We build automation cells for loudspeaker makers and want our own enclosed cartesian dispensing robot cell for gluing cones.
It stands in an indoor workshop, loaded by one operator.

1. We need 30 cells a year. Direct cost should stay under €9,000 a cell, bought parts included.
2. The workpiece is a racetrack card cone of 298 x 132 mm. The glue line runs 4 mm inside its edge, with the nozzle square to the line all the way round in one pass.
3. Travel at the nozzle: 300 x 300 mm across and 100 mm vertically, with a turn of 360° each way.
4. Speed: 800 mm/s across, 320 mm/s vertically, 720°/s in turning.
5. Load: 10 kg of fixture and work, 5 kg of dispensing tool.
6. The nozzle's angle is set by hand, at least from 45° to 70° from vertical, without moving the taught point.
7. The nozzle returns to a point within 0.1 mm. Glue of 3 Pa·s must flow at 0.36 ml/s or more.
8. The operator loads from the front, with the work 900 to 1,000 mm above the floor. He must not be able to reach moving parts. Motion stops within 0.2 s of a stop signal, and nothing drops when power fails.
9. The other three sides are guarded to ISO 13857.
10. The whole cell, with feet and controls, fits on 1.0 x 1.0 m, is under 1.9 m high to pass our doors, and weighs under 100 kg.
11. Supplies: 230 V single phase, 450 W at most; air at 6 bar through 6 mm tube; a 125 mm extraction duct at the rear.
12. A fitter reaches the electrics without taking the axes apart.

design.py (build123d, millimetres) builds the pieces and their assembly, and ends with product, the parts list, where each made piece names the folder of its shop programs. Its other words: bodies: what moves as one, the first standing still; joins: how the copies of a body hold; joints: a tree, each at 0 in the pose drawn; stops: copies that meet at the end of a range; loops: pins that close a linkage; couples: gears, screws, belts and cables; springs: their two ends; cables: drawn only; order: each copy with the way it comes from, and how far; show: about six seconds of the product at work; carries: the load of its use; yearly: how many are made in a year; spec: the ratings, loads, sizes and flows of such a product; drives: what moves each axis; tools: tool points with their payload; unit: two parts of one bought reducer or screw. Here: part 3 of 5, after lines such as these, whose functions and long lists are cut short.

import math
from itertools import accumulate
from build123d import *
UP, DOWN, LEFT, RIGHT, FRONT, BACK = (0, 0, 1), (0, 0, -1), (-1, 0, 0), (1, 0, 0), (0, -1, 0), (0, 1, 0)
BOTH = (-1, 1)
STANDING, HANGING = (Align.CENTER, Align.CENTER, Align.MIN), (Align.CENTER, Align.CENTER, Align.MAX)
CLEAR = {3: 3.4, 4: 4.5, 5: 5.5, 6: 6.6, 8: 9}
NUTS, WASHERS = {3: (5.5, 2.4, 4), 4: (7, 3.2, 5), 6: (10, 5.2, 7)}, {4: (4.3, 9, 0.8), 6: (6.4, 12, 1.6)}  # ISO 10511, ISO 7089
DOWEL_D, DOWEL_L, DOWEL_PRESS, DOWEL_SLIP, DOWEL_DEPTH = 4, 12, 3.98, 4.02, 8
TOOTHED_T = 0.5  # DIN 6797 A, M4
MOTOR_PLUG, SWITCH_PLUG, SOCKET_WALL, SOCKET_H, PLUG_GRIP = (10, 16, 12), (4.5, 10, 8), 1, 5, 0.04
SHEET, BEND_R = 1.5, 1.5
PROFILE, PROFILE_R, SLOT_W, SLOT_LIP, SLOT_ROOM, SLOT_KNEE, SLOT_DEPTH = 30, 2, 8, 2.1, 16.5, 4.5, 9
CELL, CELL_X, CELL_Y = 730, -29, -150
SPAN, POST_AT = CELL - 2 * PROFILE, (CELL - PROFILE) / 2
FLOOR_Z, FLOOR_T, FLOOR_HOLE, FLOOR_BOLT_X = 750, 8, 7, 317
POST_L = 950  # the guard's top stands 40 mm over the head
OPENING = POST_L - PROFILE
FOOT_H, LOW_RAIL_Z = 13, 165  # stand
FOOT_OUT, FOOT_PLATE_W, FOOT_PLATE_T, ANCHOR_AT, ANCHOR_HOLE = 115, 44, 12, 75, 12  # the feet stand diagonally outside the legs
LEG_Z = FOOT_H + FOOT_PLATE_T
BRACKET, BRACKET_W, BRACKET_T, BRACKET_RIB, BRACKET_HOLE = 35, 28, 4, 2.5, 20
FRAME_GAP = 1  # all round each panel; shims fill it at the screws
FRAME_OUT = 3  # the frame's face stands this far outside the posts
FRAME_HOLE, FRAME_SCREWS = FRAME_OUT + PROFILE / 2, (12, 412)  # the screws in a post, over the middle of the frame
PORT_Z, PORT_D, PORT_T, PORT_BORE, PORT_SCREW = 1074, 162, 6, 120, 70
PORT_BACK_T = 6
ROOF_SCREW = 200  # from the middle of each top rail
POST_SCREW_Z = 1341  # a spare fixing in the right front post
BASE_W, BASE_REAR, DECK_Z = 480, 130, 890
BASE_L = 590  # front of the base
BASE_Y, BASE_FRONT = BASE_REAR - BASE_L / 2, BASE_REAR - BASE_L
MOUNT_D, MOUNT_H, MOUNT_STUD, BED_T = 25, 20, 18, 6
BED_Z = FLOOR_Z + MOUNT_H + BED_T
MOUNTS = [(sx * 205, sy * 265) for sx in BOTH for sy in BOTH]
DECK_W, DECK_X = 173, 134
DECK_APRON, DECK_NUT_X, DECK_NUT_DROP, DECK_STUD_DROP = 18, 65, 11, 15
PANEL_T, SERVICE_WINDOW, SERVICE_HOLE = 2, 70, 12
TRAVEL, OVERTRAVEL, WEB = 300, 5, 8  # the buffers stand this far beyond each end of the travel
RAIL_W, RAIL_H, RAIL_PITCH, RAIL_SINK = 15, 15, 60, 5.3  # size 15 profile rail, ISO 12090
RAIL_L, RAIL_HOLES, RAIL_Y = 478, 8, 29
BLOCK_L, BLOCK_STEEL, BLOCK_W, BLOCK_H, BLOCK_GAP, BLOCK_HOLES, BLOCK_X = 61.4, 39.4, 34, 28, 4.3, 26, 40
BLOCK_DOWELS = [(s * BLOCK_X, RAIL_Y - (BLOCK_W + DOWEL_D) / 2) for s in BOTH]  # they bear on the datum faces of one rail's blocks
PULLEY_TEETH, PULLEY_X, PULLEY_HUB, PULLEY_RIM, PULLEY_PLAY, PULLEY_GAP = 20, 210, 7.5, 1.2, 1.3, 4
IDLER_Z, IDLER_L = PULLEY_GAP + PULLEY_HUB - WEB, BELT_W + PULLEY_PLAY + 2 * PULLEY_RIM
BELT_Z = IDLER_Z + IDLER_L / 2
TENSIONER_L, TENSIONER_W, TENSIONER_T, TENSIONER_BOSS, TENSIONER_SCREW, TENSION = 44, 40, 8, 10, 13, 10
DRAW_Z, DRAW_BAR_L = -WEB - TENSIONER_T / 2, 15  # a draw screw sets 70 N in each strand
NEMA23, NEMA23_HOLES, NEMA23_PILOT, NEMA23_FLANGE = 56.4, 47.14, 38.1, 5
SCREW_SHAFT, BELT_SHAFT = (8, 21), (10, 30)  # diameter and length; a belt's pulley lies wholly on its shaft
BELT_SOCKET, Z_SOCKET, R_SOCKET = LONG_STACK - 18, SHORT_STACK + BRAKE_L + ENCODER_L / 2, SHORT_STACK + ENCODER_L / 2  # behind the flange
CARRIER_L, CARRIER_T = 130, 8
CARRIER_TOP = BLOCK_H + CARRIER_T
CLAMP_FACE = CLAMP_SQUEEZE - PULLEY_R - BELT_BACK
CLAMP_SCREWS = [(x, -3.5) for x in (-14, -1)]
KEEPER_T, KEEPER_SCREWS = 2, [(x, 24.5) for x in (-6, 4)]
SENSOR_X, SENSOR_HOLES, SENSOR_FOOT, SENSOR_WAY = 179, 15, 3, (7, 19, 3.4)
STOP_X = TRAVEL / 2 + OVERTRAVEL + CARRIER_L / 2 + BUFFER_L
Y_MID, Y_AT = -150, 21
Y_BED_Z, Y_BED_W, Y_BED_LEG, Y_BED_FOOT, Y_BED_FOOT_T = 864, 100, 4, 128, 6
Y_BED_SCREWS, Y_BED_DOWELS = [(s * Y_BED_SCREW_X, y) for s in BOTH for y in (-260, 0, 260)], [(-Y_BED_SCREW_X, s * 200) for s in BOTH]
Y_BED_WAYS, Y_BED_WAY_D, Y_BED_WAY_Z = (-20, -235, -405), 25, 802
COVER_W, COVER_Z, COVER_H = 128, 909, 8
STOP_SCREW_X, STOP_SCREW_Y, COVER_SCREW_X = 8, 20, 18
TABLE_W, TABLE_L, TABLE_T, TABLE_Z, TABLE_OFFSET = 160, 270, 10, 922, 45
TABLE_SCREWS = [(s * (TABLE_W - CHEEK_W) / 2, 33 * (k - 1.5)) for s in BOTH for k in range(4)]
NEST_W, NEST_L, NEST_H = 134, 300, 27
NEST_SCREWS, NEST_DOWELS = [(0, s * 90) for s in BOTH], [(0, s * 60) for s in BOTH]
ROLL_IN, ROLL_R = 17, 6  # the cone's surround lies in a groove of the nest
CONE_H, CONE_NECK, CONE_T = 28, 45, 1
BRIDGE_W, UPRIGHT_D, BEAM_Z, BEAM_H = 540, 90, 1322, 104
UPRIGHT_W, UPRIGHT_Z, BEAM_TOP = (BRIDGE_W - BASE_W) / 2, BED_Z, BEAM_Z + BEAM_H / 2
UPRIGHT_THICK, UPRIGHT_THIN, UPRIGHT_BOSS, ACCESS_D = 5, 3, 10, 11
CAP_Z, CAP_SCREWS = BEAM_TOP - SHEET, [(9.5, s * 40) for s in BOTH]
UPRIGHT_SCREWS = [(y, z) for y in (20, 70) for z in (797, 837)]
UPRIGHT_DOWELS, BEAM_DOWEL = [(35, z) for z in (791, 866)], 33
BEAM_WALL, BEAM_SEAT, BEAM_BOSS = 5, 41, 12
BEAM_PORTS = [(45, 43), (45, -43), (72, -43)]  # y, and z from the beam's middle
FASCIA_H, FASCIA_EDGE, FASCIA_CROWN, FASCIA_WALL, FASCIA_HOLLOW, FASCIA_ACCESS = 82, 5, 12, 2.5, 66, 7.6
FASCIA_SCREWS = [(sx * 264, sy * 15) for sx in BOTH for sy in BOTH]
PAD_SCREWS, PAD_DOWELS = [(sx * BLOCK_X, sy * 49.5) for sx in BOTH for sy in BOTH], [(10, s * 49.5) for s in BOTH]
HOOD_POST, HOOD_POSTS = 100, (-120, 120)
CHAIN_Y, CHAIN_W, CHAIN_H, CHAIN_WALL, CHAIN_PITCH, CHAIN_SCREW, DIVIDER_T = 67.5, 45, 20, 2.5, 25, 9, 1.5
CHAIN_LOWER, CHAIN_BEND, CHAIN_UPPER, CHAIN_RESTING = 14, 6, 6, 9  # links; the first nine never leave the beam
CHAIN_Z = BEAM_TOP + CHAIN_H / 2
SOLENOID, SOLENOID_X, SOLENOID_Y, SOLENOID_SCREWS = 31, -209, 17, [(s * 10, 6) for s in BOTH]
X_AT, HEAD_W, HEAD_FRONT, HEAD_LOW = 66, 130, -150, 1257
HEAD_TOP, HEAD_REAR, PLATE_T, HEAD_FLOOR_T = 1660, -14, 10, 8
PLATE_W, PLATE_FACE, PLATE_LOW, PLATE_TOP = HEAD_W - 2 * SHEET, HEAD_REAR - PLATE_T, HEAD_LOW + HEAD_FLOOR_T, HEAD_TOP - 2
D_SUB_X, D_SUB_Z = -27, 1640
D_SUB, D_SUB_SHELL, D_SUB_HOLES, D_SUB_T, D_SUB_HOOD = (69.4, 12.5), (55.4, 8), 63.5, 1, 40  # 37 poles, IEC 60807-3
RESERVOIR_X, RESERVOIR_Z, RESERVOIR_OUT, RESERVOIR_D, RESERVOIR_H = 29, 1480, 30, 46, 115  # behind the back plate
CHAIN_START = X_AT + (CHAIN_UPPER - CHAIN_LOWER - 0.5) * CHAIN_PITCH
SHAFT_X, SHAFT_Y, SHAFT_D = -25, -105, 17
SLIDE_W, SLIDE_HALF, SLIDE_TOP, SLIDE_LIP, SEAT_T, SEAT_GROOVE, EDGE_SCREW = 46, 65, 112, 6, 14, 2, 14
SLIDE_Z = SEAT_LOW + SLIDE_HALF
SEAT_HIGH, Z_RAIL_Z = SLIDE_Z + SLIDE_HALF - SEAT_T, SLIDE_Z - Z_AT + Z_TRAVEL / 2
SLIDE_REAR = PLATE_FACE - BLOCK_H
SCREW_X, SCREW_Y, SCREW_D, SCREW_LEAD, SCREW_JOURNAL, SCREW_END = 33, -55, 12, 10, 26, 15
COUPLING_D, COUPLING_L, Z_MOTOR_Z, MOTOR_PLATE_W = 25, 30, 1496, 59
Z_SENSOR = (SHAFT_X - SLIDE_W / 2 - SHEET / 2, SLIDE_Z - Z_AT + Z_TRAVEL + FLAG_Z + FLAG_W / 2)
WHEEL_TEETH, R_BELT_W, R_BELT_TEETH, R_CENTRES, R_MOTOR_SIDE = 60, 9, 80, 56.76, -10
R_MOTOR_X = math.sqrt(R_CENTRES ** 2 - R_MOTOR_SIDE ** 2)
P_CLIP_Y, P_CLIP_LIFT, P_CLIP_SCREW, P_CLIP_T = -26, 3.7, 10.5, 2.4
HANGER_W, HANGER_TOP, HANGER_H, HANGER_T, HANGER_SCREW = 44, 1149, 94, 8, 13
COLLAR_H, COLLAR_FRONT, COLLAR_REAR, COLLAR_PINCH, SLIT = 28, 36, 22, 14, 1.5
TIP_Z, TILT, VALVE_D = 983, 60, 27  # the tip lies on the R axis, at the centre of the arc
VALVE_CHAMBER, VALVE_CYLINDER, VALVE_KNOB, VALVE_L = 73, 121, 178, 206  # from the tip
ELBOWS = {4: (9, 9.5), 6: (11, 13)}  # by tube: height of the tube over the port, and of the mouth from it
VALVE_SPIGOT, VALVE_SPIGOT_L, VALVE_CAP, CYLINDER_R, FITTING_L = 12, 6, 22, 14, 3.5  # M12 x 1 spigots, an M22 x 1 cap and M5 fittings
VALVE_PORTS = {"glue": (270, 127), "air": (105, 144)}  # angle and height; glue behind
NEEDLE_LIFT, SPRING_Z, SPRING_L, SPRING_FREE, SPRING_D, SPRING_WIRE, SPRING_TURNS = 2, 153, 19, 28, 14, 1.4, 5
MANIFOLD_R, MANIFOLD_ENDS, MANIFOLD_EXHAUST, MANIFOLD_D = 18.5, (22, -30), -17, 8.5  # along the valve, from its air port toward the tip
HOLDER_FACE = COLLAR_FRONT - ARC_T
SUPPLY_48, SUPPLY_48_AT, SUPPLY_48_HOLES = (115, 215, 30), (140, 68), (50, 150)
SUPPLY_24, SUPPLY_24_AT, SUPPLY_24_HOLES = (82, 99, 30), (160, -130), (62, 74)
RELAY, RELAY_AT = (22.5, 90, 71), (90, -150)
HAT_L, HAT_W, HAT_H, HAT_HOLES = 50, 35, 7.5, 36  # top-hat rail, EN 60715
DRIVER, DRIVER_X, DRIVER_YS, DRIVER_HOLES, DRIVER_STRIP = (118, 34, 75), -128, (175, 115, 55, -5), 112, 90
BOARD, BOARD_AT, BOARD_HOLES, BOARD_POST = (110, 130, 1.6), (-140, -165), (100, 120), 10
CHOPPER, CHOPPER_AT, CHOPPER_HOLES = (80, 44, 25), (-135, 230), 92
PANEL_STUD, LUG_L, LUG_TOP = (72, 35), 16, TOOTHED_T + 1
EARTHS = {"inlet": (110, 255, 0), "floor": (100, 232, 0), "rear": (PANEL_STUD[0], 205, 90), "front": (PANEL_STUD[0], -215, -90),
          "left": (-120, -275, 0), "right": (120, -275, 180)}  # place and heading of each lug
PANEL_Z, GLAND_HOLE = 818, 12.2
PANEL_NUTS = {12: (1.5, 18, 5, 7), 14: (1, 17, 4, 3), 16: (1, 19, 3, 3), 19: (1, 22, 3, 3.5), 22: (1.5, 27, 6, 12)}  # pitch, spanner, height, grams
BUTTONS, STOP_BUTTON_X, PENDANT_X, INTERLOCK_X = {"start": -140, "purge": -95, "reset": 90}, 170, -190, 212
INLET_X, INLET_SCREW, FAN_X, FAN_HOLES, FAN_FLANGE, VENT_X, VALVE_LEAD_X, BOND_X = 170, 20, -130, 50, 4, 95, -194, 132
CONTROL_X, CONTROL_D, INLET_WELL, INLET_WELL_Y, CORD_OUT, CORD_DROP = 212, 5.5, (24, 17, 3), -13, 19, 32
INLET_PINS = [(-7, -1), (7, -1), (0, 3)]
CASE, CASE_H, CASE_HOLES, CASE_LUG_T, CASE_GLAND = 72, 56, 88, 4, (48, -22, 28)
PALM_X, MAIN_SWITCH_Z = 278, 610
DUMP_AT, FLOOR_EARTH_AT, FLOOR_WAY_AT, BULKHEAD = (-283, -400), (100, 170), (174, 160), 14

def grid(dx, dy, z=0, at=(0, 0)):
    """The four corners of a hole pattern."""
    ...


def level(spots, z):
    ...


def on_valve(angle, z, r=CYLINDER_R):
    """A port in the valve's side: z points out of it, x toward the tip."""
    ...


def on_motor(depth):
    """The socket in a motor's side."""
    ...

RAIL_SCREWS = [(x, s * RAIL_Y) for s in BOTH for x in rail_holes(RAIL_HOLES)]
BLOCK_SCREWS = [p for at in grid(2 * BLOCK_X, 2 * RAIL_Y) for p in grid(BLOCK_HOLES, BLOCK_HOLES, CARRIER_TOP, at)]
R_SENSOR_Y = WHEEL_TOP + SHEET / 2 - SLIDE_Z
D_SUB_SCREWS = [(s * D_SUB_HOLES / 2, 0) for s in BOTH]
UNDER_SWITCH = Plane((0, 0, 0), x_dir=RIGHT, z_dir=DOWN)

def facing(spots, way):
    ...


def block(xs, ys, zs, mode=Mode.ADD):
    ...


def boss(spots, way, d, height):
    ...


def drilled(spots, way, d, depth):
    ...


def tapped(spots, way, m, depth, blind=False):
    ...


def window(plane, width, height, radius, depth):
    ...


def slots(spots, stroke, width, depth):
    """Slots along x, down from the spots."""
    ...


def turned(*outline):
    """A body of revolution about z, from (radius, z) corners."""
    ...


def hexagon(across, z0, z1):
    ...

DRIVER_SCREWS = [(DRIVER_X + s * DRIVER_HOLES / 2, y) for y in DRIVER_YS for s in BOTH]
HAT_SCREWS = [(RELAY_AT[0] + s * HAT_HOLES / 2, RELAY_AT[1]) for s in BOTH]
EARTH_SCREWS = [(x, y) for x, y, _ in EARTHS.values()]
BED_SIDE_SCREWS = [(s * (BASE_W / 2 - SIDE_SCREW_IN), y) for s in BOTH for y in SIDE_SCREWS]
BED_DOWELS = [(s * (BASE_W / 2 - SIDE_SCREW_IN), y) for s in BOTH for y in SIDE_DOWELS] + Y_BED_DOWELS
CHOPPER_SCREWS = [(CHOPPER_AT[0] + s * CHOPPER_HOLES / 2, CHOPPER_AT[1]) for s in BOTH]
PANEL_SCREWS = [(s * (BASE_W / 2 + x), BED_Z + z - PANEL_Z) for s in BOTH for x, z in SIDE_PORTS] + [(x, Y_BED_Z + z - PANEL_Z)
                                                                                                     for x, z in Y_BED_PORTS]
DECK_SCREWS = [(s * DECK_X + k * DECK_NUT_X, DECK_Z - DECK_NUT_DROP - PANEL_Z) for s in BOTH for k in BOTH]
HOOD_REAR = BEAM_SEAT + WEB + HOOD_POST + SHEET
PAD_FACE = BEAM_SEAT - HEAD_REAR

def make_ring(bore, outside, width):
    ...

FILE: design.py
def make_lead_plug():
    with BuildPart() as plug:
        turned((2, 0), (4, 0), (6.5, 4), (6.5, 11), (7.5, 11), (7.5, 17), (6.5, 17), (6.5, 24), (4, 28), (2, 28))
    return plug.part


def make_valve_nozzle():
    r, top = VALVE_D / 2 - 0.2, VALVE_CHAMBER + VALVE_SPIGOT_L
    with BuildPart() as nozzle:
        turned((1.3, 13), (4.5, 13), (7, 19), (7, 34), (5.5, 36), (5.5, 42), (12.5, 56), (r, 62), (r, VALVE_CHAMBER),
               (VALVE_SPIGOT / 2, VALVE_CHAMBER), (VALVE_SPIGOT / 2, top),
               (3, top), (3, 44), (1.3, 40))
    return nozzle.part


def make_valve_tip():
    return make_ring(1.6, 2.64, 20)


def make_valve_chamber():
    r, socket, low, high = VALVE_D / 2 - 0.01, VALVE_SPIGOT / 2, VALVE_CHAMBER + VALVE_SPIGOT_L + 1, VALVE_CYLINDER - VALVE_SPIGOT_L - 1
    with BuildPart() as chamber:
        turned((socket, VALVE_CHAMBER), (r, VALVE_CHAMBER), (r, VALVE_CYLINDER), (socket, VALVE_CYLINDER), (socket, high), (3, high), (3, low),
               (socket, low))
    return chamber.part


def make_valve_cylinder():
    """Glue enters under the needle's packing, air under the piston."""
    r, spigot, cap, low, top = CYLINDER_R, VALVE_SPIGOT / 2, VALVE_CAP / 2, VALVE_CYLINDER - VALVE_SPIGOT_L, SPRING_Z + SPRING_L
    with BuildPart() as cylinder:
        turned((3, low), (spigot, low), (spigot, VALVE_CYLINDER), (r, VALVE_CYLINDER), (r, VALVE_KNOB - 1), (r - 1, VALVE_KNOB), (cap, VALVE_KNOB),
               (cap, top), (9.5, top),
               (9.5, 140), (1.6, 140), (1.6, 132), (3, 132))
        for port in (on_valve(*at) for at in VALVE_PORTS.values()):
            tapped([port.origin], port.z_dir, 5, FITTING_L + 0.5)
            drilled([port.origin], port.z_dir, 2.5, r)
    return cylinder.part


def make_valve_needle():
    """Needle and piston, shut on the seat."""
    with BuildPart() as needle:
        turned((0, 36), (1.3, 40), (1.55, 41), (1.55, 147), (9.45, 147), (9.45, SPRING_Z), (3, SPRING_Z), (3, 160), (0, 160))
    return needle.part


def make_valve_spring():
    with BuildPart() as spring:
        with BuildLine():
            coil = Helix((SPRING_L - SPRING_WIRE) / SPRING_TURNS, SPRING_L - SPRING_WIRE, SPRING_D / 2, (0, 0, SPRING_Z + SPRING_WIRE / 2))
        with BuildSketch(Plane(coil @ 0, z_dir=coil % 0)):
            Circle(SPRING_WIRE / 2)
        sweep(is_frenet=True)
    return spring.part


def make_valve_cap():
    with BuildPart() as cap:
        boss([(0, 0, VALVE_KNOB)], DOWN, VALVE_CAP, VALVE_SPIGOT_L)
        tapped([(0, 0, VALVE_KNOB)], UP, 8, VALVE_SPIGOT_L)
        drilled([(0, s * 8.5, VALVE_KNOB) for s in BOTH], UP, 1.5, VALVE_SPIGOT_L)  # vents, and for the pin spanner
    return cap.part


def make_valve_knob():
    """Stroke adjuster."""
    with BuildPart() as knob:
        turned((0, 162), (4, 162), (4, VALVE_KNOB), (6, VALVE_KNOB), (6, VALVE_KNOB + 10), (3, VALVE_KNOB + 10), (3, VALVE_KNOB + 14),
               (4, VALVE_KNOB + 14),
               (4, VALVE_KNOB + 19), (2.5, VALVE_KNOB + 19), (2.5, VALVE_L), (0, VALVE_L))
    return knob.part


MANIFOLD_Z = MANIFOLD_R - CYLINDER_R
MANIFOLD_PORTS = {"exhaust": Pos(MANIFOLD_EXHAUST, 0, MANIFOLD_Z) * Rot(VALVE_PORTS["air"][0] - 180, 0, 0) * Pos(0, 0, MANIFOLD_D / 2),
                  "pilot": Plane((MANIFOLD_ENDS[1], 0, MANIFOLD_Z), x_dir=DOWN, z_dir=LEFT).location}


def make_valve_manifold():
    """Quick exhaust valve, drawn from its stud in the cylinder's one air port. Pilot air shuts its exhaust and passes on to the piston."""
    front, rear = MANIFOLD_ENDS
    with BuildPart() as manifold:
        boss([(front, 0, MANIFOLD_Z)], LEFT, 6, front - rear)
        boss([(x, 0, MANIFOLD_Z) for x in (front, 5, MANIFOLD_EXHAUST + 4, rear + 8)], LEFT, MANIFOLD_D, 8)
        boss([(0, 0, MANIFOLD_Z)], DOWN, 5, MANIFOLD_Z + FITTING_L)
        for port in map(Plane, MANIFOLD_PORTS.values()):
            tapped([port.origin], port.z_dir, 5, FITTING_L + 0.5)
    return manifold.part


def make_valve_elbow(tube):
    reach, mouth = ELBOWS[tube]
    with BuildPart() as elbow:
        Cylinder(tube / 2 + 2.2, reach + tube / 2 + 3.5, align=STANDING)
        fillet(elbow.edges().sort_by(Axis.Z)[-1], 1.5)
        boss([(0, 0, 0)], DOWN, 5, FITTING_L)
        boss([(0, 0, reach)], RIGHT, tube + 3.5, mouth)
        boss([(mouth, 0, reach)], LEFT, tube + 4.6, 1.5)
        drilled([(mouth, 0, reach)], RIGHT, tube, mouth + 1.5)
        drilled([(0, 0, -FITTING_L)], DOWN, 2.5, FITTING_L + reach)
    return elbow.part


def make_speaker_cone():
    """The workpiece: a racetrack cone with its surround, neck upward."""
    straight, roll = NEST_L - NEST_W, NEST_W / 2 - ROLL_IN
    foot = roll - ROLL_R - 1
    with BuildPart() as cone:
        with BuildSketch(Plane.XZ.offset(-straight / 2)) as surround:
            with Locations((roll, CONE_T)):
                Circle(ROLL_R)
                Rectangle(3 * ROLL_R, 2 * ROLL_R, align=(Align.CENTER, Align.MIN), mode=Mode.SUBTRACT)
            Polygon((foot - 2, 0), (NEST_W / 2 - 1, 0), (NEST_W / 2 - 1, CONE_T), (foot - 2, CONE_T), align=None)
            with Locations((roll, CONE_T)):
                Circle(ROLL_R - CONE_T, mode=Mode.SUBTRACT)
        revolve(axis=Axis((0, straight / 2, 0), UP), revolution_arc=180)
        extrude(surround.sketch, straight, dir=FRONT)
        add(cone.part.rotate(Axis.Z, 180))
        for inset, mode in ((0, Mode.ADD), (3, Mode.SUBTRACT)):
            with BuildSketch(Plane.XY.offset(CONE_T)):
                SlotCenterToCenter(straight, 2 * (foot - inset), rotation=90)
            with BuildSketch(Plane.XY.offset(CONE_H)):
                SlotCenterToCenter(1, CONE_NECK - inset, rotation=90)
            with BuildSketch(Plane.XY.offset(CONE_H + 4)):
                SlotCenterToCenter(1, CONE_NECK - inset, rotation=90)
            loft(ruled=True, mode=mode)
        boss([(0, 0, CONE_H)], UP, CONE_NECK - 1, CONE_T)  # dust cap
    return cone.part


def make_supply(size, holes, m):
    """Enclosed supply; the terminals lie on a step at +y."""
    w, l, h = size
    with BuildPart() as supply:
        Box(w, l, h, align=STANDING)
        block((-w / 2, w / 2), (l / 2 - 17, l / 2), (h - 10, h), Mode.SUBTRACT)
        with Locations((0, l / 2 - 8, h - 10)), GridLocations(9.5, 1, int(w / 12), 1):
            Cylinder(3, 2, align=STANDING)
        with Locations((0, -9, h)), GridLocations(8, l / 3, int(w / 10), 2):
            Box(3, l / 4, 2, mode=Mode.SUBTRACT)
        tapped(grid(*holes), DOWN, m, 5)
    return supply.part


def make_driver():
    l, w, h = DRIVER
    with BuildPart() as driver:
        Box(l, w, 3, align=STANDING)
        Box(l - 18, w, h, align=STANDING)
        with Locations((0, -w / 2, 3)), GridLocations(9, 1, 10, 1):  # cooling fins
            Box(5, 14, h, align=STANDING, mode=Mode.SUBTRACT)
        block((-DRIVER_STRIP / 2, DRIVER_STRIP / 2), (-7, 7), (h, h + 14))  # keyed terminal plugs
        slots([(s * (DRIVER_HOLES / 2 + 2), 0, 3) for s in BOTH], 4, CLEAR[4], 3)
    return driver.part


def make_brake_chopper():
    l, w, h = CHOPPER
    with BuildPart() as chopper:
        Box(CHOPPER_HOLES + 10, w, 3, align=STANDING)
        Box(l, w, h, align=STANDING)
        with Locations((l / 8, 0, h)), GridLocations(7, 1, 7, 1):  # cooling fins
            Box(4, w, 16, mode=Mode.SUBTRACT)
        drilled([(s * CHOPPER_HOLES / 2, 0, 0) for s in BOTH], DOWN, CLEAR[4], 3)
    return chopper.part


def d_sub_flange():
    with BuildSketch() as outline:
        RectangleRounded(*D_SUB, 1)
    extrude(outline.sketch, D_SUB_T)
    drilled(level(D_SUB_SCREWS, 0), DOWN, 3.1, D_SUB_T)


def make_head_socket():
    with BuildPart() as shell:
        d_sub_flange()
        with BuildSketch():
            Trapezoid(*D_SUB_SHELL, 80)
        extrude(amount=D_SUB_T + BOARD_POST)
        Box(D_SUB_SHELL[0] - 5, D_SUB_SHELL[1], 4, align=HANGING)
    return shell.part


def make_head_plug():
    half = D_SUB_SHELL[0] / 2
    with BuildPart() as hood:
        d_sub_flange()
        with BuildSketch(Plane.XZ):
            Polygon((-half, 0), (half, 0), (half, 18), (13, D_SUB_HOOD), (-13, D_SUB_HOOD), (-half, 18), align=None)
        extrude(amount=D_SUB[1] / 2 + 1.5, both=True)
    return hood.part


def control_case():
    """An enclosure on two lugs, with a cable gland in each side."""
    reach, y, z = CASE_GLAND
    with BuildSketch() as outline:
        RectangleRounded(CASE, CASE, 6)
    extrude(outline.sketch, CASE_H)
    Box(CASE_HOLES + 16, 20, CASE_LUG_T, align=STANDING)
    boss([(-reach, y, z)], RIGHT, 16, 2 * reach)
    drilled([(s * CASE_HOLES / 2, 0, 0) for s in BOTH], DOWN, CLEAR[6], CASE_LUG_T)


def make_button_case(shrouded):
    with BuildPart() as case:
        control_case()
        turned(*[(r, CASE_H + z) for r, z in ((0, 0), (14.75, 0), (14.75, 10), (10, 10), (10, 16), (20, 18), (20, 25), (15, 30), (0, 30))])
        if shrouded:
            turned(*[(r, CASE_H + z) for r, z in ((28, 0), (31, 0), (35, 34), (32, 34))])
    return case.part


def make_main_switch():
    with BuildPart() as switch:
        control_case()
        boss([(0, 0, CASE_H)], UP, 56, 8)
        block((-24, 24), (-5, 5), (CASE_H, CASE_H + 26))
        drilled([(16, 5, CASE_H + 17)], BACK, 7, 10)  # for a padlock
    return switch.part


def make_mains_plug():
    """Angled C13 connector, IEC 60320."""
    w, h, r = INLET_WELL
    with BuildPart() as connector:
        with BuildSketch():
            RectangleRounded(w + PLUG_GRIP, h + PLUG_GRIP, r)
        extrude(amount=-16)
        with BuildSketch():
            RectangleRounded(w + 4, h + 4, r)
        extrude(amount=CORD_OUT + 8)
        boss([(0, 0, CORD_OUT)], FRONT, 11, CORD_DROP)
        drilled(level(INLET_PINS, -16), DOWN, 3.1, 14)
    return connector.part


def make_wall_plug():
    """CEE 7/7."""
    with BuildPart() as body:
        turned((0, 0), (5, 0), (7, 20), (18, 32), (18, 55), (0, 55))
        boss([(s * 9.5, 0, 55) for s in BOTH], UP, 4.8, 19)
    return body.part


def make_hat_rail():
    half, wall = HAT_W / 2, HAT_W / 2 - 4
    side = [(wall, 0), (wall, HAT_H - 1), (half, HAT_H - 1), (half, HAT_H), (wall - 1, HAT_H), (wall - 1, 1)]
    with BuildPart() as rail:
        with BuildSketch(Plane.YZ):
            Polygon(*side, *[(-y, z) for y, z in side[::-1]], align=None)
        extrude(amount=HAT_L / 2, both=True)
        drilled([(s * HAT_HOLES / 2, 0, 0) for s in BOTH], DOWN, CLEAR[4], 1)
    return rail.part


def make_safety_relay():
    """z = 0 lies on the rail; two catches hook under its rims."""
    w, l, h = RELAY
    rim = HAT_W / 2
    catch = [(rim, 0), (rim, -1), (rim - 0.7, -1), (rim, -3.5), (rim + 1.2, -3.5), (rim + 1.2, 0)]
    with BuildPart() as relay:
        Box(w, l, h - 20, align=STANDING)
        Box(w, l - 30, h, align=STANDING)
        with BuildSketch(Plane.YZ):
            for s in BOTH:
                Polygon(*[(s * y, z) for y, z in catch[::s]], align=None)
        extrude(amount=w / 2 - 3, both=True)
        drilled([(x, s * (l / 2 - 7), h - 20) for x in (-7, 0, 7) for s in BOTH], UP, 4.5, 3)
    return relay.part


def make_motion_board():
    with BuildPart() as board:
        Box(*BOARD, align=STANDING)
        drilled(grid(*BOARD_HOLES), DOWN, 3.2, BOARD[2])
    return board.part


def make_earth_lug():
    with BuildPart() as lug:
        Cylinder(4, 1, align=STANDING)
        block((0, 8), (-2, 2), (0, 1))
        block((7, LUG_L), (-2.5, 2.5), (0, 5))
        Hole(2.15)
    return lug.part


def make_mains_inlet():
    with BuildPart() as inlet:
        with BuildSketch():
            RectangleRounded(31, 51.5, 2)
            SlotOverall(50, 14)
        extrude(amount=3)
        with BuildSketch():
            RectangleRounded(27, 47, 2)
        extrude(amount=-30)
        window(Plane((0, INLET_WELL_Y, 3)), *INLET_WELL, 17)
        boss([(x, INLET_WELL_Y + y, -14) for x, y in INLET_PINS], UP, 3, 13)
        block((-10, 10), (8, 20), (3, 7))
        with Locations(*[(s * INLET_SCREW, 0, 3) for s in BOTH]):
            CounterSinkHole(CLEAR[3] / 2, 3.36, counter_sink_angle=90)
    return inlet.part


def make_fan():
    with BuildPart() as fan:
        with BuildSketch():
            RectangleRounded(60, 60, 4)
            Circle(28.5, mode=Mode.SUBTRACT)
        extrude(amount=25)
        with BuildSketch(Plane.XY.offset(FAN_FLANGE)):
            Rectangle(60, 60)
            Circle(29.7, mode=Mode.SUBTRACT)
        extrude(amount=25 - 2 * FAN_FLANGE, mode=Mode.SUBTRACT)
        Cylinder(15.5, 23, align=STANDING)
        with PolarLocations(22, 4, 45):
            Box(15, 3, 3, align=STANDING)
        with Locations((0, 0, 14)), PolarLocations(20, 7):
            Box(14, 16, 1, rotation=(40, 0, 0))
        drilled(grid(FAN_HOLES, FAN_HOLES), DOWN, 4.3, 25)
    return fan.part


def make_push_button():
    with BuildPart() as button:
        turned((0, -37), (8, -37), (8, -16), (9.5, -16), (9.5, 0), (11, 0), (11, 1), (10, 2), (7.5, 2), (7.25, 1.5), (7.25, 2.3), (0, 2.3))
    return button.part


def make_stop_button():
    with BuildPart() as button:
        turned((0, -47), (10.5, -47), (10.5, -13), (11, -13), (11, 0), (14.75, 0), (14.75, 11), (10, 11), (10, 20), (20, 24), (20, 39), (0, 39))
        fillet(button.edges().filter_by(GeomType.CIRCLE).sort_by(Axis.Z)[-1], 7)
    return button.part


def make_panel_socket():
    with BuildPart() as shell:
        turned((0, -16), (7, -16), (7, -10), (8, -10), (8, 0), (9.5, 0), (9.5, 2.5), (8, 2.5), (8, 9), (6.6, 9), (6.6, 1), (0, 1))
        for r, count in ((4.4, 9), (1.6, 3)):
            with Locations((0, 0, 1)), PolarLocations(r, count):
                Cylinder(0.5, 6, align=STANDING)
    return shell.part


def make_panel_nut(thread):
    _, across, high, _ = PANEL_NUTS[thread]
    with BuildPart() as nut:
        hexagon(across, -high, 0)
        Hole(thread / 2)
    return nut.part


# Where each copy sits, what carries it, and the order in which it goes on

PLACES = {}
BODIES = {"frame": []}
JOINS = []

def copy(piece, body, places):
    """Books copies of a piece on a body, and gives their names."""
    booked = PLACES.setdefault(piece, [])
    names = [f"{piece}-{len(booked) + k + 1}" for k in range(len(places))]
    booked += places
    BODIES.setdefault(body, []).extend(names)
    return names


def toward(frame, way):
    return [round(v, 6) for v in (frame * Pos(way)).position - frame.position]


def put(names, way, travel):
    return {"put": names, "from": way, "travel": travel}


def fit(piece, body, places, way, travel):
    return put(copy(piece, body, places), way, travel)


def stand(piece, body, frame, spots, way, travel):
    """Copies that stand on spots of a frame, and come in along their own axis."""
    return fit(piece, body, [frame * at for at in facing(spots, way)], toward(frame, way), travel)


def screws(kind, m, length, body, frame, spots, way, deep=2):
    return stand(f"{kind} screw M{m}x{length}", body, frame, spots, way, length + deep)


def washers_and_nuts(m, frame, spots, way):
    return [stand(f"Washer M{m}", "frame", frame, spots, way, 20),
            stand(f"Nut M{m}", "frame", frame * Pos(Vector(way) * WASHERS[m][2]), spots, way, 20)]


def joined(step, host, how):
    JOINS.extend([name, host, how] for name in step["put"])
    return step


def dowels(host, body, frame, spots, way, proud=DOWEL_L / 2):
    """Pressed into a face of the host until they stand so far out of it."""
    return joined(stand("Dowel", body, frame * Pos(Vector(way) * (proud - DOWEL_L)), spots, way, DOWEL_L - proud + 2), host + "-1", "press")


def earth_lugs(seats, way, travel):
    """Each lug lies on a toothed washer, which bites into a pad that is masked from the coat."""
    return [fit("Toothed washer", "frame", seats, way, travel), fit("Earth lug", "frame", [at * Pos(0, 0, TOOTHED_T) for at in seats], way, travel)]


def earth_stud(lug, wall, host):
    """A stud pressed into a sheet, with its lug and nut."""
    return [joined(fit("Earth stud", "frame", [lug * Pos(0, 0, -wall)], toward(lug, DOWN), 12), host, "press"),
            *earth_lugs([lug], toward(lug, UP), 12), stand("Nut M4", "frame", lug, [(0, 0, LUG_TOP)], UP, 12)]


def plugged(piece, body, place, host):
    """A plug in the socket of the host's latest copy."""
    return joined(fit(piece, body, [place], toward(place, UP), PLATE_T + 2), f"{host}-{len(PLACES[host])}", "press")


def pulley_screws(body, pulley):
    """One on the shaft's flat, one square to it."""
    return [stand("Pulley set screw", body, pulley, [Vector(way) * (BELT_SHAFT[0] / 2 + 4 - flat) - (0, 0, PULLEY_HUB / 2)], way, 8)
            for way, flat in ((RIGHT, 0.5), (BACK, 0))]


def unit(place, parts, way, travel):
    """The parts of one bought unit, each on its body."""
    return put([name for piece, body in parts for name in copy(piece, body, [place])], way, travel)


def group(name, steps, way, travel):
    return [{"group": name, "steps": steps}, put(["@" + name], way, travel)]


def wound(piece, body, place):
    # An endless belt is slipped over the rims with its idler or motor slid in, then tensioned
    return {"put": copy(piece, body, [place]), "in_place": "wound"}


def frame_at(origin, x, z):
    return Plane(origin, x_dir=x, z_dir=z).location


def link_angle(k, x):
    """How far the chain is bent at pin k; its bend rolls on by half of the head's move x."""
    start = CHAIN_LOWER + x / 2 / CHAIN_PITCH
    return 180 / CHAIN_BEND * max(min(k + 0.5, start + CHAIN_BEND) - max(k - 0.5, start), 0)


WORLD = Pos(0, 0, 0)
GUARD = Pos(CELL_X, CELL_Y, 0)
SIDES = [GUARD * Rot(0, 0, angle) for angle in (0, 90, 180, 270)]  # right, rear, left, front
PANELS = [side * frame_at((CELL / 2 + FRAME_OUT, 0, FLOOR_Z + OPENING / 2), FRONT, LEFT) for side in SIDES[:3]]
PORT = PANELS[1] * Pos(0, PORT_Z - FLOOR_Z - OPENING / 2, SHEET)
BED = Pos(0, BASE_Y, BED_Z)
FRONT_PANEL = frame_at((0, BASE_FRONT, PANEL_Z), RIGHT, FRONT)
REAR_PANEL = frame_at((0, BASE_REAR + PANEL_T, PANEL_Z), RIGHT, FRONT)
DECKS = {side: frame_at((s * DECK_X, BASE_Y, DECK_Z), (-s, 0, 0), DOWN) for side, s in zip(("left", "right"), BOTH)}
BED_LUGS = {name: BED * Pos(x, y, 0) * Rot(0, 0, heading) for name, (x, y, heading) in EARTHS.items()}
LUGS = {"front": FRONT_PANEL * frame_at((*PANEL_STUD, 0), FRONT, DOWN), "rear": REAR_PANEL * frame_at((*PANEL_STUD, PANEL_T), FRONT, UP),
        "floor": Pos(*FLOOR_EARTH_AT, FLOOR_Z),
        **{side: frame_at((deck * Pos(DECK_W / 2 - SHEET, 0, DECK_STUD_DROP)).position, FRONT, toward(deck, LEFT)) for side, deck in DECKS.items()}}
Y_AXIS, X_AXIS = frame_at((0, Y_MID, Y_BED_Z), BACK, UP), frame_at((0, BEAM_SEAT, BEAM_Z), RIGHT, FRONT)
SADDLE, CARRIAGE = Y_AXIS * Pos(Y_AT, 0, 0), X_AXIS * Pos(X_AT, 0, 0)
TABLE = Pos(0, Y_MID + Y_AT + TABLE_OFFSET, TABLE_Z)
HEAD = Pos(X_AT, 0, 0)
BACK_PLATE = HEAD * frame_at((0, HEAD_REAR, BEAM_Z), RIGHT, FRONT)
SLIDE = HEAD * frame_at((SHAFT_X, SLIDE_REAR, SLIDE_Z), RIGHT, FRONT)
Z_RAIL = HEAD * frame_at((SHAFT_X, PLATE_FACE, Z_RAIL_Z), UP, FRONT)
Z_SCREW, R_AXIS = HEAD * Pos(SCREW_X, SCREW_Y, 0), HEAD * Pos(SHAFT_X, SHAFT_Y, 0)
R_MOTOR = R_AXIS * Pos(R_MOTOR_X, R_MOTOR_SIDE, SEAT_HIGH)
Z_MOTOR = Z_SCREW * frame_at((0, 0, Z_MOTOR_Z), BACK, DOWN)
Z_SWITCH, R_SWITCH = HEAD * frame_at((Z_SENSOR[0], PLATE_FACE, Z_SENSOR[1]), UP, FRONT), SLIDE * Pos(0, R_SENSOR_Y, PLATE_T)
HEAD_SOCKET = HEAD * frame_at((D_SUB_X, HEAD_REAR, D_SUB_Z), RIGHT, BACK)
RESERVOIR = HEAD * Pos(RESERVOIR_X, HEAD_REAR + RESERVOIR_OUT, RESERVOIR_Z)
P_CLIP = R_AXIS * frame_at((-SLIDE_W / 2, P_CLIP_Y, SEAT_HIGH + SEAT_T / 2), BACK, LEFT)
COLLAR = R_AXIS * Pos(0, 0, HANGER_TOP - COLLAR_H / 2)
ARC = R_AXIS * frame_at((0, -HOLDER_FACE, TIP_Z), RIGHT, FRONT)
VALVE = R_AXIS * Pos(0, 0, TIP_Z) * Rot(0, TILT, 0) * Rot(0, 0, 180)
HOLDER = VALVE * Pos(0, 0, VALVE_CHAMBER)
MANIFOLD = VALVE * on_valve(*VALVE_PORTS["air"]).location
GLUE_ELBOW, PILOT_ELBOW = VALVE * on_valve(*VALVE_PORTS["glue"]).location * Rot(0, 0, 45), MANIFOLD * MANIFOLD_PORTS["pilot"] * Rot(0, 0, -30)
LINK_ANGLES = [link_angle(k, 0) for k in range(1, CHAIN_LOWER + CHAIN_BEND + CHAIN_UPPER)]
LINKS = list(accumulate(LINK_ANGLES, lambda link, angle: link * Pos(CHAIN_PITCH, 0, 0) * Rot(0, 0, angle),
                        initial=frame_at((CHAIN_START, CHAIN_Y, CHAIN_Z), RIGHT, FRONT)))
MOVING_LINKS = range(CHAIN_RESTING, len(LINKS) - 1)
LINK_BODIES = ["frame"] * CHAIN_RESTING + [f"link {k}" for k in MOVING_LINKS] + ["head"]
SOLENOID_SEAT = Pos(SOLENOID_X, SOLENOID_Y, BEAM_TOP)
STAND_TOP, GUARD_TOP = FLOOR_Z - FLOOR_T, FLOOR_Z + POST_L
LEAD_MOUNTS, LEAD_LIFT, LEAD_Y = (1230, 1065, 900), 6, 32  # the solenoid's lead on the left upright, clear of its access holes
INLET = REAR_PANEL * frame_at((INLET_X, 0, 0), LEFT, DOWN)
MAINS_PLUG, WALL_PLUG = INLET * Pos(0, INLET_WELL_Y, 3), frame_at((200, -380, 18), RIGHT, BACK)
CASES = [GUARD * frame_at((x, -CELL / 2, STAND_TOP - PROFILE / 2), RIGHT, FRONT) for x in (-PALM_X, 0, PALM_X)]
MAIN_SWITCH = GUARD * frame_at((POST_AT, -CELL / 2, MAIN_SWITCH_Z), DOWN, FRONT)


def hammer_nuts(faces):
    """A nut in the slot under each place on a profile's face: dropped in, then turned a quarter."""
    return [{**fit("Hammer nut", "frame", [face * Pos(0, 0, -SLOT_LIP)], toward(face, UP), 10),
             "turn": {"at": face.position, "axis": toward(face, UP), "angle": 90}} for face in faces]


def corners(z, way):
    return [side * frame_at((POST_AT, s * SPAN / 2, z), (0, -s, 0), way) for side in SIDES for s in BOTH]


def brackets(places, on_plate=False):
    """Corner brackets with their nuts and screws; those on the floor plate are bolted through it into the stand."""
    steps = []
    for place in places:
        faces = [place * Pos(BRACKET_HOLE, 0, 0), place * frame_at((0, 0, BRACKET_HOLE), UP, RIGHT)]
        steps += hammer_nuts(faces[on_plate:]) + [fit("Corner bracket", "frame", [place], toward(place, (1, 0, 1)), 20)]
        steps += [screws("Cap", 6, length, "frame", face, [(0, 0, BRACKET_T)], UP, 100) for face, length in zip(faces, (20 if on_plate else 12, 12))]
    return steps


def build_stand():
    under = STAND_TOP - PROFILE / 2
    bolts = [GUARD * Pos(s * FLOOR_BOLT_X, 0, STAND_TOP) for s in BOTH]
    rim = [side * frame_at((POST_AT, k * (SPAN / 2 - BRACKET_HOLE), STAND_TOP), BACK, UP) for side in SIDES for k in (-1, 0, 1)]
    feet = [side * Pos(POST_AT, POST_AT, FOOT_H) * Rot(0, 0, 45) for side in SIDES]
    legs = [step for k, (side, foot) in enumerate(zip(SIDES, feet)) for step in group(f"leg {k + 1}", [
        fit("Leg", "frame", [side * Pos(POST_AT, POST_AT, LEG_Z)], UP, 50),
        fit("Foot plate", "frame", [foot], DOWN, 20),
        screws("Cap", 8, 30, "frame", foot, [(0, 0, 0)], DOWN),
        fit("Levelling foot", "frame", [foot * Pos(FOOT_OUT, 0, 0)], DOWN, 25),
    ], UP, 50)]
    return [
        *legs,
        *[fit("Cross rail", "frame", [side * frame_at((POST_AT, 0, z), RIGHT, BACK) for z in (LOW_RAIL_Z, under)], toward(side, RIGHT), 40)
          for side in SIDES],
        fit("Cross rail", "frame", [GUARD * frame_at((0, 0, under), BACK, RIGHT)], UP, 40),
        *brackets(corners(LOW_RAIL_Z + PROFILE / 2, UP) + corners(STAND_TOP - PROFILE, DOWN)),
        *brackets([GUARD * frame_at((s * SPAN / 2, s * PROFILE / 2, under), (-s, 0, 0), (0, s, 0)) for s in BOTH]),
        *hammer_nuts(rim + bolts),
        fit("Floor plate", "frame", [GUARD * Pos(0, 0, STAND_TOP)], UP, 20),
        screws("Cap", 6, 16, "frame", GUARD, [(s * FLOOR_BOLT_X, 0, FLOOR_Z) for s in BOTH] + [(0, -POST_AT, FLOOR_Z)], UP),
    ]


def build_controls():
    cases = [*zip(("Palm button", "Stop station", "Palm button"), CASES), ("Main switch", MAIN_SWITCH)]
    lugs, steps = [(s * CASE_HOLES / 2, 0) for s in BOTH], []
    for piece, case in cases:
        steps += [*hammer_nuts([case * Pos(lug) for lug in lugs]), fit(piece, "frame", [case], FRONT, 20),
                  screws("Cap", 6, 12, "frame", case, level(lugs, CASE_LUG_T), UP)]
    return steps + [
        joined(fit("Floor grommet", "frame", [Pos(*FLOOR_WAY_AT, STAND_TOP)], UP, 15), "Floor plate-1", "snap"),
        joined(fit("Mains plug", "frame", [MAINS_PLUG], BACK, 20), "Mains inlet-1", "press"),
        fit("Wall plug", "frame", [WALL_PLUG], UP, 50),
    ]


def build_guard():
    spare = GUARD * frame_at((POST_AT, -CELL / 2, POST_SCREW_Z), UP, FRONT)
    steps = [
        fit("Post", "frame", [side * Pos(POST_AT, POST_AT, FLOOR_Z) for side in SIDES], UP, 50),
        *brackets(corners(FLOOR_Z, UP), on_plate=True),
        *[fit("Cross rail", "frame", [side * frame_at((POST_AT, 0, FLOOR_Z + POST_L - PROFILE / 2), RIGHT, BACK)], UP, 40) for side in SIDES],
        *brackets(corners(FLOOR_Z + OPENING, DOWN)),
        *[joined(fit("Post cap", "frame", [side * Pos(POST_AT, POST_AT, GUARD_TOP)], UP, 12), f"Post-{k + 1}", "press")
          for k, side in enumerate(SIDES)],
        joined(fit("Lead mount", "frame", [frame_at((-BRIDGE_W / 2, LEAD_Y, z), BACK, LEFT) for z in LEAD_MOUNTS], LEFT, 20), "Left upright-1",
               "glue"),
        *hammer_nuts([spare]),
        screws("Button", 6, 8, "frame", spare, [(0, 0, 0)], UP),
    ]
    for panel, piece in zip(PANELS, ("Side guard", "Rear guard", "Side guard")):
        faces = [panel * frame_at((s * SPAN / 2, y, FRAME_HOLE), BACK, (-s, 0, 0)) for s in BOTH
                 for y in FRAME_SCREWS] + [panel * frame_at((0, s * OPENING / 2, FRAME_HOLE), RIGHT, (0, -s, 0)) for s in BOTH]
        sheet = [fit(piece, "frame", [panel], toward(panel, DOWN), 50)]
        if piece == "Rear guard":
            sheet += [fit("Port", "frame", [PORT], FRONT, 40), fit("Port ring", "frame", [PORT * Pos(0, 0, -SHEET - PORT_BACK_T)], BACK, 30),
                      fit("Port grille", "frame", [PORT * Pos(0, 0, PORT_T)], FRONT, 30),
                      screws("Button", 5, 14, "frame", PORT, [(s * PORT_SCREW, 0, PORT_T + SHEET) for s in BOTH], UP)]
            sheet = group("rear guard", sheet, toward(panel, DOWN), 50)
        steps += hammer_nuts(faces[:4] + faces[5:]) + sheet
        steps += [fit("Panel shim", "frame", faces, toward(panel, DOWN), 25)]
        steps += [{"put": copy(f"Cap screw M6x{length}", "frame", [face * Pos(0, 0, FRAME_GAP + SHEET)]),
                   "path": [toward(face, (0, 0, length + 2)), toward(panel, (0, 0, 25)), (0, 0, POST_L + 50)]}
                  for face, length in zip(faces, (10, 10, 10, 10, 16, 10))]
    roof = [side * frame_at((POST_AT, s * ROOF_SCREW, GUARD_TOP), BACK, UP) for side in SIDES for s in BOTH]
    return [*steps, *hammer_nuts(roof), fit("Roof", "frame", [GUARD * Pos(0, 0, GUARD_TOP)], UP, 20),
            *[screws("Button", 6, 8, "frame", spot, [(0, 0, SHEET)], UP) for spot in roof]]


def build_belt_axis(name, axis, at, body):
    """Rails, blocks, motor, idler, home switch, belt and clamp."""
    out, behind, rotor = toward(axis, UP), toward(axis, DOWN), name + " rotor"
    carrier, tension = axis * Pos(at, 0, 0), [(-PULLEY_X, s * TENSIONER_SCREW) for s in BOTH]
    return [
        fit("Rail", "frame", [axis * Pos(0, s * RAIL_Y, 0) for s in BOTH], out, 50),
        screws("Cap", 4, 16, "frame", axis, level(RAIL_SCREWS, RAIL_H - RAIL_SINK), UP),
        fit("Rail block", body, [carrier * Pos(p) for p in grid(2 * BLOCK_X, 2 * RAIL_Y)], toward(axis, RIGHT), 360),
        fit("Home switch", "frame", [axis * Pos(SENSOR_X, 0, 0)], out, 45),
        screws("Button", 3, 8, "frame", axis, [(SENSOR_X + s * SENSOR_HOLES / 2, 0, SENSOR_FOOT) for s in BOTH], UP),
        plugged("Sensor plug", "frame", axis * Pos(SENSOR_X, 0, 0) * UNDER_SWITCH.location, "Home switch"),
        *group(name + " motor", [
            unit(axis * Pos(PULLEY_X, 0, -WEB), [("Belt motor", "frame"), ("Belt motor rotor", rotor)], behind, 30),
            fit("Drive pulley", rotor, [axis * Pos(PULLEY_X, 0, IDLER_Z)], out, 30),
            *pulley_screws(rotor, axis * Pos(PULLEY_X, 0, IDLER_Z)),
        ], behind, 80),
        screws("Cap", 5, 12, "frame", axis, grid(NEMA23_HOLES, NEMA23_HOLES, -WEB - NEMA23_FLANGE, (PULLEY_X, 0)), DOWN),
        plugged("Motor plug", "frame", axis * Pos(PULLEY_X, 0, -WEB) * on_motor(BELT_SOCKET).location, "Belt motor"),
        fit("Tensioner", "frame", [axis * Pos(-PULLEY_X, 0, -WEB)], behind, 90),
        stand("Washer M4", "frame", axis, level(tension, -WEB - TENSIONER_T), DOWN, 5),
        screws("Cap", 4, 14, "frame", axis, level(tension, -WEB - TENSIONER_T - WASHERS[4][2]), DOWN),
        unit(axis * Pos(-PULLEY_X, 0, IDLER_Z), [("Idler sleeve", "frame"), ("Idler", name + " idler")], out, 45),
        screws("Button", 5, 30, "frame", axis, [(-PULLEY_X, 0, IDLER_Z + IDLER_L)], UP),
        fit("Belt clamp", body, [carrier], out, 45),
        wound("Axis belt", "frame", axis * Pos(-PULLEY_X, 0, BELT_Z)),
        fit("Belt keeper", body, [carrier * frame_at((0, CLAMP_FACE, 0), RIGHT, FRONT)], out, 45),
        screws("Cap", 3, 8, body, carrier, [(x, CLAMP_FACE - KEEPER_T, z) for x, z in KEEPER_SCREWS], FRONT),
    ]


def build_carrier(piece, carrier, body):
    return [*group(piece.lower(), [fit(piece, body, [carrier], toward(carrier, UP), 30),
                                   dowels(piece, body, carrier, level(BLOCK_DOWELS, CARRIER_TOP), UP, 0)], toward(carrier, UP), 30),
            screws("Cap", 4, 12, body, carrier, BLOCK_SCREWS, UP), screws("Cap", 4, 16, body, carrier, level(CLAMP_SCREWS, CARRIER_TOP), UP)]


def build_deck(side):
    """It slides in from the front, so that the electrics are reached with the table in place."""
    sheet = fit("Deck", "frame", [DECKS[side]], UP, 20)
    host = sheet["put"][0]
    nuts = [stand("Clinch nut", "frame", DECKS[side], [(k * DECK_NUT_X, s * (BASE_L / 2 - SHEET), DECK_NUT_DROP) for k in BOTH], (0, -s, 0), 5)
            for s in BOTH]
    return group(side + " deck", [sheet, *[joined(pair, host, "press") for pair in nuts], *earth_stud(LUGS[side], SHEET, host)], FRONT, BASE_L + 10)


def build_base():
    stops = [Y_AXIS * Rot(0, 0, angle) * Pos(STOP_X, 0, 0) for angle in (180, 0)]
    stop_screws = [(STOP_SCREW_X, s * STOP_SCREW_Y) for s in BOTH]
    return [
        *group("base", [
            fit("Bed plate", "frame", [BED * Pos(0, 0, -BED_T)], UP, 20),
            dowels("Bed plate", "frame", BED, level(BED_DOWELS, 0), UP),
            fit("Left side member", "frame", [BED * Pos(-BASE_W / 2, 0, 0)], UP, 20),
            fit("Right side member", "frame", [BED * Pos(BASE_W / 2, 0, 0)], UP, 20),
            screws("Cap", 5, 16, "frame", BED, level(BED_SIDE_SCREWS, -BED_T), DOWN),
            fit("Motor supply", "frame", [BED * Pos(SUPPLY_48_AT)], UP, 120),
            screws("Cap", 4, 10, "frame", BED, grid(*SUPPLY_48_HOLES, -BED_T, SUPPLY_48_AT), DOWN),
            fit("Logic supply", "frame", [BED * Pos(SUPPLY_24_AT)], UP, 120),
            screws("Cap", 3, 8, "frame", BED, grid(*SUPPLY_24_HOLES, -BED_T, SUPPLY_24_AT), DOWN),  # its maker lets them enter 2 mm
            fit("Rubber mount", "frame", [BED * Pos(p) for p in level(MOUNTS, -BED_T - MOUNT_H)], DOWN, 20),
            *washers_and_nuts(6, BED, level(MOUNTS, 0), UP),
        ], UP, 30),
        *washers_and_nuts(6, BED, level(MOUNTS, STAND_TOP - BED_Z), DOWN),
        *group("Y axis", [
            fit("Y bed", "frame", [Y_AXIS], UP, 20),
            *[stand("Way grommet", "frame", WORLD, [(s * (Y_BED_W / 2 - Y_BED_LEG), y, Y_BED_WAY_Z) for y in Y_BED_WAYS], (s, 0, 0), 25)
              for s in BOTH],
            *build_belt_axis("Y", Y_AXIS, Y_AT, "table"),
            fit("End stop", "frame", stops, UP, 40),
            fit("Draw bar", "frame", [stops[0] * Pos(0, 0, -WEB - TENSIONER_T)], DOWN, 90),
            screws("Cap", 5, 25, "frame", stops[0], level(stop_screws, -WEB - TENSIONER_T), DOWN),
            screws("Cap", 5, 16, "frame", stops[1], level(stop_screws, -WEB), DOWN),
            screws("Cap", 4, 30, "frame", stops[0], [(DRAW_BAR_L, 0, DRAW_Z)], RIGHT),
            *[stand("Buffer", "frame", stop, [(0, 0, BLOCK_H + CARRIER_T / 2)], LEFT, 10) for stop in stops],
        ], UP, 130),
        screws("Cap", 5, 12, "frame", BED, level(Y_BED_SCREWS, Y_BED_FOOT_T), UP),
        fit("Stepper driver", "frame", [BED * Pos(DRIVER_X, y, 0) for y in DRIVER_YS], UP, 120),
        screws("Cap", 4, 10, "frame", BED, level(DRIVER_SCREWS, 3), UP),
        fit("Brake chopper", "frame", [BED * Pos(CHOPPER_AT)], UP, 120),
        screws("Cap", 4, 10, "frame", BED, level(CHOPPER_SCREWS, 3), UP),
        fit("Hat rail", "frame", [BED * Pos(RELAY_AT)], UP, 120),
        screws("Button", 4, 8, "frame", BED, level(HAT_SCREWS, 1), UP),
        joined(fit("Safety relay", "frame", [BED * Pos(*RELAY_AT, HAT_H)], UP, 120), "Hat rail-1", "snap"),
        stand("Board standoff", "frame", BED, grid(*BOARD_HOLES, 0, BOARD_AT), UP, 10),
        fit("Motion board", "frame", [BED * Pos(*BOARD_AT, BOARD_POST)], UP, 120),
        screws("Cap", 3, 8, "frame", BED, grid(*BOARD_HOLES, BOARD_POST + BOARD[2], BOARD_AT), UP),
        *earth_lugs(list(BED_LUGS.values()), UP, 120),
        screws("Button", 4, 8, "frame", BED, level(EARTH_SCREWS, LUG_TOP), UP),
    ]


def close_base():
    controls = [("Push button", 19, list(BUTTONS.values())), ("Stop button", 22, [STOP_BUTTON_X]), ("Pendant socket", 16, [PENDANT_X]),
                ("Interlock socket", 16, [INTERLOCK_X])]
    inlet, glands = [(INLET_X + s * INLET_SCREW, 0) for s in BOTH], [(VALVE_LEAD_X, 0), (BOND_X, 0)]
    return [
        *build_deck("left"),
        *build_deck("right"),
        *group("front panel", [
            fit("Front panel", "frame", [FRONT_PANEL], FRONT, 20),
            *earth_stud(LUGS["front"], PANEL_T, "Front panel-1"),
            *[stand(piece, "frame", FRONT_PANEL, [(x, 0, PANEL_T) for x in xs], UP, 55) for piece, _, xs in controls],
            *[fit(f"Panel nut M{thread}", "frame", [FRONT_PANEL * Pos(x, 0, 0) for x in xs], BACK, 55) for _, thread, xs in controls],
        ], FRONT, 60),
        screws("Button", 5, 12, "frame", FRONT_PANEL, level(PANEL_SCREWS, PANEL_T), UP),
        screws("Button", 3, 6, "frame", FRONT_PANEL, level(DECK_SCREWS, PANEL_T), UP),
        *group("back panel", [
            fit("Rear panel", "frame", [REAR_PANEL], BACK, 20),
            *earth_stud(LUGS["rear"], PANEL_T, "Rear panel-1"),
            fit("Mains inlet", "frame", [INLET], BACK, 40),
            screws("Flat", 3, 10, "frame", REAR_PANEL, level(inlet, -3), DOWN),
            stand("Nut M3", "frame", REAR_PANEL, level(inlet, PANEL_T), UP, 30),
            fit("Fan", "frame", [REAR_PANEL * Pos(FAN_X, 0, PANEL_T)], FRONT, 20),
            screws("Button", 4, 12, "frame", REAR_PANEL, grid(FAN_HOLES, FAN_HOLES, 0, (FAN_X, 0)), DOWN),
            *[{"put": copy("Nut M4", "frame", [REAR_PANEL * Pos(FAN_X + x, y, z)]), "path": [(0, -7, 0), (x, 0, y)]}
              for x, y, z in grid(FAN_HOLES, FAN_HOLES, PANEL_T + FAN_FLANGE)],
            stand("Cable gland", "frame", REAR_PANEL, level(glands, 0), DOWN, 10),
            stand("Control gland", "frame", REAR_PANEL, [(CONTROL_X, 0, 0)], DOWN, 10),
            stand("Panel nut M12", "frame", REAR_PANEL, level(glands + [(CONTROL_X, 0)], PANEL_T + PANEL_NUTS[12][2]), UP, 10),
        ], BACK, 45),
        screws("Button", 5, 12, "frame", REAR_PANEL, level(PANEL_SCREWS, 0), DOWN),
        screws("Button", 3, 6, "frame", REAR_PANEL, level(DECK_SCREWS, 0), DOWN),
    ]


def build_table():
    return [
        *build_carrier("Saddle", SADDLE, "table"),
        fit("Table", "table", [TABLE], UP, 20),
        screws("Cap", 4, 12, "table", TABLE, [(x, y - TABLE_OFFSET, -5) for x, y in TABLE_SCREWS], UP),
        fit("Centre cover", "frame", [Pos(0, BASE_Y, COVER_Z)], FRONT, BASE_L + 10),
        screws("Button", 4, 8, "frame", WORLD, grid(2 * STOP_SCREW_Y, 2 * (STOP_X + COVER_SCREW_X), COVER_Z, (0, Y_MID)), UP),
        dowels("Table", "table", TABLE, level(NEST_DOWELS, 0), UP),
        fit("Nest", "table", [TABLE], UP, 20),
        screws("Cap", 5, 20, "table", TABLE, level(NEST_SCREWS, 11), UP),
        fit("Speaker cone", "table", [TABLE * Pos(0, 0, NEST_H)], UP, 20),
    ]


def build_bridge():
    wall, caps = BASE_W / 2 + UPRIGHT_THICK, [frame_at((s * (BASE_W + UPRIGHT_W) / 2, UPRIGHT_D / 2, CAP_Z), (s, 0, 0), UP) for s in BOTH]
    return [
        *[dowels(f"{name} side member", "frame", WORLD, [(s * BASE_W / 2, y, z) for y, z in UPRIGHT_DOWELS], (s, 0, 0))
          for name, s in zip(("Left", "Right"), BOTH)],
        fit("Left upright", "frame", [Pos(-BASE_W / 2, 0, UPRIGHT_Z)], LEFT, 20),
        screws("Cap", 6, 14, "frame", WORLD, [(-wall, y, z) for y, z in UPRIGHT_SCREWS], LEFT),
        *group("X axis", [
            fit("Beam", "frame", [X_AXIS], UP, 20),
            *[dowels("Beam", "frame", X_AXIS, [(s * BASE_W / 2, k * BEAM_DOWEL, -WEB / 2) for k in BOTH], (s, 0, 0)) for s in BOTH],
            *build_belt_axis("X", X_AXIS, X_AT, "head"),
            *build_carrier("Carriage", CARRIAGE, "head"),
            dowels("Carriage", "head", CARRIAGE, level(PAD_DOWELS, PAD_FACE), UP),
        ], RIGHT, 20),
        fit("Right upright", "frame", [Pos(BASE_W / 2, 0, UPRIGHT_Z)], RIGHT, 20),
        screws("Cap", 6, 14, "frame", WORLD, [(wall, y, z) for y, z in UPRIGHT_SCREWS], RIGHT),
        *[screws("Cap", 6, 20, "frame", WORLD, [(s * wall, y, BEAM_Z + z) for y, z in BEAM_PORTS], (s, 0, 0)) for s in BOTH],
        screws("Cap", 4, 20, "frame", X_AXIS, [(-wall, 0, DRAW_Z)], LEFT),
        *[stand("Buffer", "frame", X_AXIS, [(s * STOP_X, 0, BLOCK_H + CARRIER_T / 2)], (-s, 0, 0), 10) for s in BOTH],
        fit("Upright cap", "frame", caps, UP, 10),
        *[screws("Button", 3, 6, "frame", cap, level(CAP_SCREWS, SHEET), UP) for cap in caps],
        fit("Fascia", "frame", [X_AXIS * Pos(0, 0, BEAM_SEAT)], FRONT, 30),
        screws("Cap", 4, 12, "frame", X_AXIS, level(FASCIA_SCREWS, BEAM_SEAT + FASCIA_WALL), UP),
        stand("Hood standoff", "frame", X_AXIS, [(x, 0, -WEB) for x in HOOD_POSTS], DOWN, 50),
        fit("Beam hood", "frame", [X_AXIS * Pos(0, 0, BEAM_SEAT - HOOD_REAR)], BACK, 50),
        screws("Button", 6, 8, "frame", X_AXIS, [(x, 0, BEAM_SEAT - HOOD_REAR) for x in HOOD_POSTS], DOWN),
        fit("Solenoid valve", "frame", [SOLENOID_SEAT], UP, 20),
        screws("Button", 3, 35, "frame", SOLENOID_SEAT, level(SOLENOID_SCREWS, SOLENOID), UP),
        screws("Cap", 3, 8, "frame", SOLENOID_SEAT, [(x, -SOLENOID / 2, SOLENOID / 2 + z) for x, z, _ in grid(16, 16)], FRONT),
    ]


def bearing(size, place, inner, outer, way):
    return unit(place, [(f"Bearing {size} inner ring", inner), (f"Bearing {size} outer ring", outer)], way, 50)
